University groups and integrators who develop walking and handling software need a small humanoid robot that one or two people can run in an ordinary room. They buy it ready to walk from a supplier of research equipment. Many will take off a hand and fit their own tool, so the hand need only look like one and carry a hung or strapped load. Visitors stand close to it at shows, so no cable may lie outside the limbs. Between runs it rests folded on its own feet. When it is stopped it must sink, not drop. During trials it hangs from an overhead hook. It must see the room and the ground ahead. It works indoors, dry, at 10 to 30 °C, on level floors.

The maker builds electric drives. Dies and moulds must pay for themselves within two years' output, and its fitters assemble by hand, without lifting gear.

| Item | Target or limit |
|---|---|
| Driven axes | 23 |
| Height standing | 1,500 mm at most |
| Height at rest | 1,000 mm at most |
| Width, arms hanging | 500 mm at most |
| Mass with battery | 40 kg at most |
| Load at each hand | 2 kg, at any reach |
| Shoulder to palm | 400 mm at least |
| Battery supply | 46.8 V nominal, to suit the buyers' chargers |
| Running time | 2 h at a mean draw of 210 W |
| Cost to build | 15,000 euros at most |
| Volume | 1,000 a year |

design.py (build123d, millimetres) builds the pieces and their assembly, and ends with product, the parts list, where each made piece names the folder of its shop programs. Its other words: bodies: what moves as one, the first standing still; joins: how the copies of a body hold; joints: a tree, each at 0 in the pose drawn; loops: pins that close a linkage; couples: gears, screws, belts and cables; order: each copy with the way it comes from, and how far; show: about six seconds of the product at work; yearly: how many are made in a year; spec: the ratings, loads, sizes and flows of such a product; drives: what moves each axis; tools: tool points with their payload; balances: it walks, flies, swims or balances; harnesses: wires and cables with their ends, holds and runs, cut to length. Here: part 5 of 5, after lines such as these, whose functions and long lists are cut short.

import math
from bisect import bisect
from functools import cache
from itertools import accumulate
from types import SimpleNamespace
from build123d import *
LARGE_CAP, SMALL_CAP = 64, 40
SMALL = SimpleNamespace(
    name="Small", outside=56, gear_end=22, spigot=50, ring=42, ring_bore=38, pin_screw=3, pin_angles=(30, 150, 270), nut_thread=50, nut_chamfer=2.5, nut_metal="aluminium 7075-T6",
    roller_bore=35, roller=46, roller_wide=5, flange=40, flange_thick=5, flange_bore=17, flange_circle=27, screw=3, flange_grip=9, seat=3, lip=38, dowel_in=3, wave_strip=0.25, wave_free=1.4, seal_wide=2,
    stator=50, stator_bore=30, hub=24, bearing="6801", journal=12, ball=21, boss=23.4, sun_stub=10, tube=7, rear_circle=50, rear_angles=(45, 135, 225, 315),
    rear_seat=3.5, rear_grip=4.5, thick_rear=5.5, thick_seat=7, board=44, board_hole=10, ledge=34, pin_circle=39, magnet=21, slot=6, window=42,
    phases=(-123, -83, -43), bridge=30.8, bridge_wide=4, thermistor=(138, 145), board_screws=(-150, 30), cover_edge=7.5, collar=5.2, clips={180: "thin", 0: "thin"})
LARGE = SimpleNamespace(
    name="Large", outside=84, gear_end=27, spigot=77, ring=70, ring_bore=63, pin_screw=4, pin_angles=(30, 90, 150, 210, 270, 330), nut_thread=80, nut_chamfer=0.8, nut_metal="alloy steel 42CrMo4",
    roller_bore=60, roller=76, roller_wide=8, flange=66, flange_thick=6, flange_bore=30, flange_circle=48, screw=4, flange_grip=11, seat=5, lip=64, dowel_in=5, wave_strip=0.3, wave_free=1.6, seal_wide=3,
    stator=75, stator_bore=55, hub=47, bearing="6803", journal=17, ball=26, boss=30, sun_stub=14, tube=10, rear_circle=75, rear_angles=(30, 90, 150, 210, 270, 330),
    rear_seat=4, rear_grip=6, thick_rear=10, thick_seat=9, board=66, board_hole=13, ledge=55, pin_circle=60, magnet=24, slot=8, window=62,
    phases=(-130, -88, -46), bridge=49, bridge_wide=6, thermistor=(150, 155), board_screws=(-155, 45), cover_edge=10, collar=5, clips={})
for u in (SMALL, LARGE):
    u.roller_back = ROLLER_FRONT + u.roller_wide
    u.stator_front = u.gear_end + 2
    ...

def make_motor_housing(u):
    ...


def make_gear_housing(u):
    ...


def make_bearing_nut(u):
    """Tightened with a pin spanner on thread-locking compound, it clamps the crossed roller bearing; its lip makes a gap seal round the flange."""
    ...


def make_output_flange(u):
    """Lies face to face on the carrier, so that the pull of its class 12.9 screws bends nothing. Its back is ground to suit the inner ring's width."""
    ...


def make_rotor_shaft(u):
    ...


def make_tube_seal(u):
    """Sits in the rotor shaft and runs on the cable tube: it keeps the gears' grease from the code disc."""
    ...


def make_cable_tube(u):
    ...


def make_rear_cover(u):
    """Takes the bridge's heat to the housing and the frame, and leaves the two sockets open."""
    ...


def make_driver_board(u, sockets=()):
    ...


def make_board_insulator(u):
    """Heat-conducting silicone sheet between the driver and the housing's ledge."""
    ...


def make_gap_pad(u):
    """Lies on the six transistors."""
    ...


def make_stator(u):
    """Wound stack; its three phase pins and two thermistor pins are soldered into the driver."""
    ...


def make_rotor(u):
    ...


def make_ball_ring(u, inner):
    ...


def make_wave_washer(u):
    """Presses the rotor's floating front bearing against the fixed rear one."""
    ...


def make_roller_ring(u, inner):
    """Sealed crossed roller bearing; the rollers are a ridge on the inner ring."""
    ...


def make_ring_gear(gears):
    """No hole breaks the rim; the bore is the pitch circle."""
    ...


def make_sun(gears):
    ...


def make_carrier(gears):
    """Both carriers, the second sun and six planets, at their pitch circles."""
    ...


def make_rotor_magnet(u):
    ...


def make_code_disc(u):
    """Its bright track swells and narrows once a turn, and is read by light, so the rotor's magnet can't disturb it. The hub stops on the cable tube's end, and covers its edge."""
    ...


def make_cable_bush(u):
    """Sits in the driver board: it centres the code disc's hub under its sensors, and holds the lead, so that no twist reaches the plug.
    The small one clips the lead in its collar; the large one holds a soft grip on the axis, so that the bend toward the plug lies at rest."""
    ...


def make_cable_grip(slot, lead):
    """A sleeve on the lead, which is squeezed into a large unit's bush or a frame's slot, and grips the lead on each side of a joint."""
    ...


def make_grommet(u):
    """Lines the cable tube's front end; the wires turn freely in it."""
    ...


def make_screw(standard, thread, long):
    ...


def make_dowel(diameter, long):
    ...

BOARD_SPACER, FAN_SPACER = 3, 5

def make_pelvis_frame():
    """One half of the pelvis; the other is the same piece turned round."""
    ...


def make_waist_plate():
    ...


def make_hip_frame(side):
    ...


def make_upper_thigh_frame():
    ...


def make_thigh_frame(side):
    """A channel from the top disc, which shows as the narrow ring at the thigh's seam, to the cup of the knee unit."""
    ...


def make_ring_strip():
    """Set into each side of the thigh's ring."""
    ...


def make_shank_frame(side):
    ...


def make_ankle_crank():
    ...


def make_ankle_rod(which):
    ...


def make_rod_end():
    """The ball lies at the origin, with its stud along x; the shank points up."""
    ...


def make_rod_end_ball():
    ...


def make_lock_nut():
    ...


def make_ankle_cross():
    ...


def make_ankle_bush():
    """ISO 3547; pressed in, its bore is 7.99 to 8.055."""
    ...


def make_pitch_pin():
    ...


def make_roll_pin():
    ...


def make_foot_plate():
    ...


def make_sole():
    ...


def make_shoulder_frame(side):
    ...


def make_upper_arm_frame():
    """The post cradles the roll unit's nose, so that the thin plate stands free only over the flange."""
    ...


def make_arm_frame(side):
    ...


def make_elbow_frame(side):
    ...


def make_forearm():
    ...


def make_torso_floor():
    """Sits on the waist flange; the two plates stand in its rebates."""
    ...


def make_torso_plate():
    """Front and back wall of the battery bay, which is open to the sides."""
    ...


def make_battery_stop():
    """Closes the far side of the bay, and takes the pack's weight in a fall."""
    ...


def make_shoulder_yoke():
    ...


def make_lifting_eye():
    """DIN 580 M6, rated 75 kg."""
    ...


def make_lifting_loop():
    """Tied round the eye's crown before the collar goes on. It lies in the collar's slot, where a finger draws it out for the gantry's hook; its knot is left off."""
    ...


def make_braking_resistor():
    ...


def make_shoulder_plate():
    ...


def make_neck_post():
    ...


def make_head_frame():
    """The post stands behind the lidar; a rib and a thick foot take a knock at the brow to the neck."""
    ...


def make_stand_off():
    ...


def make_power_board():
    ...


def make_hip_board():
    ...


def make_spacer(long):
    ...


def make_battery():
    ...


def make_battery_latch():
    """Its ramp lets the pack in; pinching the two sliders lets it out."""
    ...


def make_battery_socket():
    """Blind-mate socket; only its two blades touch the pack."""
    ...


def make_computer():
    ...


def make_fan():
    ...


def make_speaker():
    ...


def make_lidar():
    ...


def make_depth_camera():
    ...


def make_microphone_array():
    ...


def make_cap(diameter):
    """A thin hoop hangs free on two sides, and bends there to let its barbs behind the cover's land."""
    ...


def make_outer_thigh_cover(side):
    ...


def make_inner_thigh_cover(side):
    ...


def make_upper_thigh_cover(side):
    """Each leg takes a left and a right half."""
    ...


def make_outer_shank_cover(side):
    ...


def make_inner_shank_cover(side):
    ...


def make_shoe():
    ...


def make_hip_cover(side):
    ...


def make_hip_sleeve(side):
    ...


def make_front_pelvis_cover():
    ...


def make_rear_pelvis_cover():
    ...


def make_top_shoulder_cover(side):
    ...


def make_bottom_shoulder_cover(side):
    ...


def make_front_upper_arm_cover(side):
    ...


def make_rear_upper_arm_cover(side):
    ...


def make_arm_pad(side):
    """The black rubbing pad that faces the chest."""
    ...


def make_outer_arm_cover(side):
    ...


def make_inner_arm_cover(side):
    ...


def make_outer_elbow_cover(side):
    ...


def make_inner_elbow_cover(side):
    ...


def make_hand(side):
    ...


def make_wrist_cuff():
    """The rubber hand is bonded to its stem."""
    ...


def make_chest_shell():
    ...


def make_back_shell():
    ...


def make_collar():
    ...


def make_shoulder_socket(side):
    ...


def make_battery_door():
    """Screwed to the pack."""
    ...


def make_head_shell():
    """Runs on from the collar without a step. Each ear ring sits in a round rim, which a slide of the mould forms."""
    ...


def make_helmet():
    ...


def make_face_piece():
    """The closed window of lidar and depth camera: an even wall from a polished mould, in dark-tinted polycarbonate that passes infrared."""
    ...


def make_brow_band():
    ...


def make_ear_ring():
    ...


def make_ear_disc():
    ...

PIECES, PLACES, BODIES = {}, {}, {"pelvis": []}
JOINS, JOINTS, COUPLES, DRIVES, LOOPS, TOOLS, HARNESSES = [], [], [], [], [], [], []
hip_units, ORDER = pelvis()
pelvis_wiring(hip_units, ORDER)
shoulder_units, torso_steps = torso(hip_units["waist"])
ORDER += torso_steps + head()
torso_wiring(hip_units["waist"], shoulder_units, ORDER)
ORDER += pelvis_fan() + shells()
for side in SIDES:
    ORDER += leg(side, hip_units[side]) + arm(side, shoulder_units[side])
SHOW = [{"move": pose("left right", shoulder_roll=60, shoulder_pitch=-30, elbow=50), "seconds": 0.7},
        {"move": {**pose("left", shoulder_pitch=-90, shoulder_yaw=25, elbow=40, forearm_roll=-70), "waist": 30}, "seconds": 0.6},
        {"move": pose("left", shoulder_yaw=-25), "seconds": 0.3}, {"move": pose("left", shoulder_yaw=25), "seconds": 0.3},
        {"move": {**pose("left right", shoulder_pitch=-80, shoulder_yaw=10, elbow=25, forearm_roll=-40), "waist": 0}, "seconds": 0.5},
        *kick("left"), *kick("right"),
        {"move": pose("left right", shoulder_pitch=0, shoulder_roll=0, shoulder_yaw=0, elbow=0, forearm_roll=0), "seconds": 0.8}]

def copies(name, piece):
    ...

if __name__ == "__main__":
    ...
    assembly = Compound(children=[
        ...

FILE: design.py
        *copies("Large tube seal", make_tube_seal(LARGE)),  # Large tube seal
        *copies("Small tube seal", make_tube_seal(SMALL)),  # Small tube seal
        *copies("Dowel 3x8", make_dowel(3, 8)),  # Dowel 3x8
        *copies("Sunk screw M4x6", make_screw("ISO10642", 4, 6)),  # Sunk screw M4x6
        *copies("Cap screw M2x6", make_screw("ISO4762", 2, 6)),  # Cap screw M2x6
        *copies("Pelvis frame", make_pelvis_frame()),  # Pelvis frame
        *copies("Button screw M4x10", make_screw("ISO7380", 4, 10)),  # Button screw M4x10
        *copies("Cap screw M4x20", make_screw("ISO4762", 4, 20)),  # Cap screw M4x20
        *copies("Waist plate", make_waist_plate()),  # Waist plate
        *copies("Cap screw M4x12", make_screw("ISO4762", 4, 12)),  # Cap screw M4x12
        *copies("Board spacer", make_spacer(BOARD_SPACER)),  # Board spacer
        *copies("Fan spacer", make_spacer(FAN_SPACER)),  # Fan spacer
        *copies("Hip board", make_hip_board()),  # Hip board
        *copies("Button screw M3x10", make_screw("ISO7380", 3, 10)),  # Button screw M3x10
        *copies("Shoulder yoke", make_shoulder_yoke()),  # Shoulder yoke
        *copies("Small motor housing", make_motor_housing(SMALL)),  # Small motor housing
        *copies("Small gear housing", make_gear_housing(SMALL)),  # Small gear housing
        *copies("Small bearing nut", make_bearing_nut(SMALL)),  # Small bearing nut
        *copies("Small rear cover", make_rear_cover(SMALL)),  # Small rear cover
        *copies("Small rotor shaft", make_rotor_shaft(SMALL)),  # Small rotor shaft
        *copies("Small output flange", make_output_flange(SMALL)),  # Small output flange
        *copies("Small cable tube", make_cable_tube(SMALL)),  # Small cable tube
        *copies("Small driver board", make_driver_board(SMALL)),  # Small driver board
        *copies("Small stator", make_stator(SMALL)),  # Small stator
        *copies("Small rotor", make_rotor(SMALL)),  # Small rotor
        *copies("Small ring gear", make_ring_gear("Small")),  # Small ring gear
        *copies("Small sun", make_sun("Small")),  # Small sun
        *copies("Small planet carrier", make_carrier("Small")),  # Small planet carrier
        *copies("Small crossed roller outer ring", make_roller_ring(SMALL, inner=False)),  # Small crossed roller outer ring
        *copies("Small crossed roller inner ring", make_roller_ring(SMALL, inner=True)),  # Small crossed roller inner ring
        *copies("Small rotor encoder magnet", make_rotor_magnet(SMALL)),  # Small rotor encoder magnet
        *copies("Small code disc", make_code_disc(SMALL)),  # Small code disc
        *copies("Small cable bush", make_cable_bush(SMALL)),  # Small cable bush
        *copies("Small board insulator", make_board_insulator(SMALL)),  # Small board insulator
        *copies("Small gap pad", make_gap_pad(SMALL)),  # Small gap pad
        *copies("Small wave washer", make_wave_washer(SMALL)),  # Small wave washer
        *copies("Small grommet", make_grommet(SMALL)),  # Small grommet
        *copies("Bearing 6801 outer ring", make_ball_ring(SMALL, inner=False)),  # Bearing 6801 outer ring
        *copies("Bearing 6801 inner ring", make_ball_ring(SMALL, inner=True)),  # Bearing 6801 inner ring
        *copies("Dowel 3x10", make_dowel(3, 10)),  # Dowel 3x10
        *copies("Sunk screw M3x8", make_screw("ISO10642", 3, 8)),  # Sunk screw M3x8
        *copies("Shoulder plate", make_shoulder_plate()),  # Shoulder plate
        *copies("Torso floor", make_torso_floor()),  # Torso floor
        *copies("Torso plate", make_torso_plate()),  # Torso plate
        *copies("Cap screw M4x16", make_screw("ISO4762", 4, 16)),  # Cap screw M4x16
        *copies("Button screw M4x12", make_screw("ISO7380", 4, 12)),  # Button screw M4x12
        *copies("Neck post", make_neck_post()),  # Neck post
        *copies("Lifting eye", make_lifting_eye()),  # Lifting eye
        *copies("Lifting loop", make_lifting_loop()),  # Lifting loop
        *copies("Battery stop", make_battery_stop()),  # Battery stop
        *copies("Braking resistor", make_braking_resistor()),  # Braking resistor
        *copies("Battery socket", make_battery_socket()),  # Battery socket
        *copies("Cap screw M2.5x8", make_screw("ISO4762", 2.5, 8)),  # Cap screw M2.5x8
        *copies("Power board", make_power_board()),  # Power board
        *copies("Button screw M3x8", make_screw("ISO7380", 3, 8)),  # Button screw M3x8
        *copies("Computer", make_computer()),  # Computer
        *copies("Fan", make_fan()),  # Fan
        *copies("Button screw M3x20", make_screw("ISO7380", 3, 20)),  # Button screw M3x20
        *copies("Button screw M3x16", make_screw("ISO7380", 3, 16)),  # Button screw M3x16
        *copies("Speaker", make_speaker()),  # Speaker
        *copies("Collar", make_collar()),  # Collar
        *copies("Button screw M3x6", make_screw("ISO7380", 3, 6)),  # Button screw M3x6
        *copies("Head frame", make_head_frame()),  # Head frame
        *copies("Stand off", make_stand_off()),  # Stand off
        *copies("Lidar", make_lidar()),  # Lidar
        *copies("Button screw M3x12", make_screw("ISO7380", 3, 12)),  # Button screw M3x12
        *copies("Depth camera", make_depth_camera()),  # Depth camera
        *copies("Microphone array", make_microphone_array()),  # Microphone array
        *copies("Front pelvis cover", make_front_pelvis_cover()),  # Front pelvis cover
        *copies("Rear pelvis cover", make_rear_pelvis_cover()),  # Rear pelvis cover
        *copies("Head shell", make_head_shell()),  # Head shell
        *copies("Helmet", make_helmet()),  # Helmet
        *copies("Brow band", make_brow_band()),  # Brow band
        *copies("Face piece", make_face_piece()),  # Face piece
        *copies("Back shell", make_back_shell()),  # Back shell
        *copies("Chest shell", make_chest_shell()),  # Chest shell
        *copies("Tapping screw 2.9x13", make_screw("TAPPING", 2.9, 13)),  # Tapping screw 2.9x13
        *copies("Ear ring", make_ear_ring()),  # Ear ring
        *copies("Ear disc", make_ear_disc()),  # Ear disc
        *copies("Battery", make_battery()),  # Battery
        *copies("Battery latch", make_battery_latch()),  # Battery latch
        *copies("Battery door", make_battery_door()),  # Battery door
        *copies("Knee driver board", make_driver_board(LARGE, ["J1"])),  # Knee driver board
        *copies("Large ring gear", make_ring_gear("Large")),  # Large ring gear
        *copies("Large sun", make_sun("Large")),  # Large sun
        *copies("Large planet carrier", make_carrier("Large")),  # Large planet carrier
        *copies("Left shank frame", make_shank_frame("left")),  # Left shank frame
        *copies("Foot plate", make_foot_plate()),  # Foot plate
        *copies("Ankle cross", make_ankle_cross()),  # Ankle cross
        *copies("Ankle crank", make_ankle_crank()),  # Ankle crank
        *copies("Sunk screw M3x12", make_screw("ISO10642", 3, 12)),  # Sunk screw M3x12
        *copies("Long ankle rod", make_ankle_rod("long")),  # Long ankle rod
        *copies("Rod end", make_rod_end()),  # Rod end
        *copies("Rod end ball", make_rod_end_ball()),  # Rod end ball
        *copies("Lock nut", make_lock_nut()),  # Lock nut
        *copies("Short ankle rod", make_ankle_rod("short")),  # Short ankle rod
        *copies("Ankle bush", make_ankle_bush()),  # Ankle bush
        *copies("Roll pin", make_roll_pin()),  # Roll pin
        *copies("Pitch pin", make_pitch_pin()),  # Pitch pin
        *copies("Sole", make_sole()),  # Sole
        *copies("Shoe", make_shoe()),  # Shoe
        *copies("Upper thigh frame", make_upper_thigh_frame()),  # Upper thigh frame
        *copies("Button screw M4x16", make_screw("ISO7380", 4, 16)),  # Button screw M4x16
        *copies("Left thigh frame", make_thigh_frame("left")),  # Left thigh frame
        *copies("Left outer shank cover", make_outer_shank_cover("left")),  # Left outer shank cover
        *copies("Left inner shank cover", make_inner_shank_cover("left")),  # Left inner shank cover
        *copies("Left outer thigh cover", make_outer_thigh_cover("left")),  # Left outer thigh cover
        *copies("Left inner thigh cover", make_inner_thigh_cover("left")),  # Left inner thigh cover
        *copies("Ring strip", make_ring_strip()),  # Ring strip
        *copies("Large cap", make_cap(LARGE_CAP)),  # Large cap
        *copies("Left upper thigh cover", make_upper_thigh_cover("left")),  # Left upper thigh cover
        *copies("Right upper thigh cover", make_upper_thigh_cover("right")),  # Right upper thigh cover
        *copies("Sunk screw M3x6", make_screw("ISO10642", 3, 6)),  # Sunk screw M3x6
        *copies("Left hip sleeve", make_hip_sleeve("left")),  # Left hip sleeve
        *copies("Left hip frame", make_hip_frame("left")),  # Left hip frame
        *copies("Left hip cover", make_hip_cover("left")),  # Left hip cover
        *copies("Left hand", make_hand("left")),  # Left hand
        *copies("Wrist cuff", make_wrist_cuff()),  # Wrist cuff
        *copies("Upper arm frame", make_upper_arm_frame()),  # Upper arm frame
        *copies("Button screw M3x14", make_screw("ISO7380", 3, 14)),  # Button screw M3x14
        *copies("Left arm frame", make_arm_frame("left")),  # Left arm frame
        *copies("Cap screw M3x16", make_screw("ISO4762", 3, 16)),  # Cap screw M3x16
        *copies("Left elbow frame", make_elbow_frame("left")),  # Left elbow frame
        *copies("Cap screw M3x12", make_screw("ISO4762", 3, 12)),  # Cap screw M3x12
        *copies("Forearm", make_forearm()),  # Forearm
        *copies("Left outer arm cover", make_outer_arm_cover("left")),  # Left outer arm cover
        *copies("Left inner arm cover", make_inner_arm_cover("left")),  # Left inner arm cover
        *copies("Small cap", make_cap(SMALL_CAP)),  # Small cap
        *copies("Left outer elbow cover", make_outer_elbow_cover("left")),  # Left outer elbow cover
        *copies("Left inner elbow cover", make_inner_elbow_cover("left")),  # Left inner elbow cover
        *copies("Left shoulder socket", make_shoulder_socket("left")),  # Left shoulder socket
        *copies("Left top shoulder cover", make_top_shoulder_cover("left")),  # Left top shoulder cover
        *copies("Left bottom shoulder cover", make_bottom_shoulder_cover("left")),  # Left bottom shoulder cover
        *copies("Left shoulder frame", make_shoulder_frame("left")),  # Left shoulder frame
        *copies("Left arm pad", make_arm_pad("left")),  # Left arm pad

        *copies("Left front upper arm cover", make_front_upper_arm_cover("left")),  # Left front upper arm cover
        *copies("Left rear upper arm cover", make_rear_upper_arm_cover("left")),  # Left rear upper arm cover
        *copies("Cable grip 10x5.6", make_cable_grip(10, "waist")),  # Cable grip 10x5.6
        *copies("Cable grip 8x5.6", make_cable_grip(8, "waist")),  # Cable grip 8x5.6
        *copies("Cable grip 10x3.6", make_cable_grip(10, "thick")),  # Cable grip 10x3.6
        *copies("Cable grip 8x3.6", make_cable_grip(8, "thick")),  # Cable grip 8x3.6
        *copies("Cable grip 10x2.6", make_cable_grip(10, "thin")),  # Cable grip 10x2.6
        *copies("Cable grip 8x2.6", make_cable_grip(8, "thin")),  # Cable grip 8x2.6
        *copies("Cable grip 6x2.6", make_cable_grip(6, "thin")),  # Cable grip 6x2.6
        *copies("Right shank frame", make_shank_frame("right")),  # Right shank frame
        *copies("Right thigh frame", make_thigh_frame("right")),  # Right thigh frame
        *copies("Right outer shank cover", make_outer_shank_cover("right")),  # Right outer shank cover
        *copies("Right inner shank cover", make_inner_shank_cover("right")),  # Right inner shank cover
        *copies("Right outer thigh cover", make_outer_thigh_cover("right")),  # Right outer thigh cover
        *copies("Right inner thigh cover", make_inner_thigh_cover("right")),  # Right inner thigh cover
        *copies("Right hip sleeve", make_hip_sleeve("right")),  # Right hip sleeve
        *copies("Right hip frame", make_hip_frame("right")),  # Right hip frame
        *copies("Right hip cover", make_hip_cover("right")),  # Right hip cover
        *copies("Right hand", make_hand("right")),  # Right hand
        *copies("Right arm frame", make_arm_frame("right")),  # Right arm frame
        *copies("Right elbow frame", make_elbow_frame("right")),  # Right elbow frame
        *copies("Right outer arm cover", make_outer_arm_cover("right")),  # Right outer arm cover
        *copies("Right inner arm cover", make_inner_arm_cover("right")),  # Right inner arm cover
        *copies("Right outer elbow cover", make_outer_elbow_cover("right")),  # Right outer elbow cover
        *copies("Right inner elbow cover", make_inner_elbow_cover("right")),  # Right inner elbow cover
        *copies("Right shoulder socket", make_shoulder_socket("right")),  # Right shoulder socket
        *copies("Right top shoulder cover", make_top_shoulder_cover("right")),  # Right top shoulder cover
        *copies("Right bottom shoulder cover", make_bottom_shoulder_cover("right")),  # Right bottom shoulder cover
        *copies("Right shoulder frame", make_shoulder_frame("right")),  # Right shoulder frame
        *copies("Right arm pad", make_arm_pad("right")),  # Right arm pad
        *copies("Right front upper arm cover", make_front_upper_arm_cover("right")),  # Right front upper arm cover
        *copies("Right rear upper arm cover", make_rear_upper_arm_cover("right")),  # Right rear upper arm cover
    ])

product = {
    "name": "Humanoid robot",
    "yearly": 1000,  # a research robot in series production
    "pieces": PIECES,
    "bodies": BODIES,
    "joins": JOINS,
    "joints": JOINTS,
    "loops": LOOPS,
    "couples": COUPLES,
    "drives": DRIVES,
    "tools": TOOLS,
    "balances": True,
    # Supply rails:
    #   PACK, 46.8 V, 4.5 A mean and 10 A walking fast: battery, blade socket, XT60, 30 A fuse on the power board. The pack's button cuts everything.
    #   DRIVES, 46.8 V: from the pack through the drive switch, and the precharge with its 1 A fuse. The braking chopper and two surge diodes are on this side of the switch;
    #     the chopper feeds the resistor on the yoke, 450 W, behind 5 A.
    #   LEFT_LEG and RIGHT_LEG, 12 A each, and WAIST, 7 A: three and two wires to a pole, 4 A a contact at most, through the waist. A leg's go by the hip board along its
    #     chain of drivers, and behind 6.3 A from the knee to the calf (RS-485 bus 1).
    #   LEFT_ARM and RIGHT_ARM, 6.3 A: a chain of five drivers each (buses 2 and 3).
    #   The limb fuses are time-lag, and pass twice their rating for a second: a leg has 560 W without end and 1100 W in a jump, which the controller
    #     shares out among its joints. No joint gives its peak torque at its top speed.
    #   +12V, 5 A: computer, and the torso's two fans behind 0.5 A; the computer feeds lidar (12 V), camera and microphones (USB 5 V), and speaker.
    #   +3V3: made on each board. The knee drivers and the hip board also make 12 V for the fans in thighs and pelvis.
    # The joints have no brakes. On the hand controller's stop key, or when the computer falls silent, the drivers stay powered and damp the robot
    #   into a squat; the power board stops feeding its watchdog, which opens the drive switch 4.7 s later, as it does if the board's controller hangs.
    # Each motor's phases and thermistor are soldered into its own driver (80 A or 27 A peak), which reads the rotor's magnet and the output's code disc.
    "harnesses": HARNESSES,
    "order": ORDER,
    "show": SHOW,
    "spec": {"size": [None, None, 880], "grams": 35000, "volts": 46.8, "watts": 210, "run_hours": 2},
}
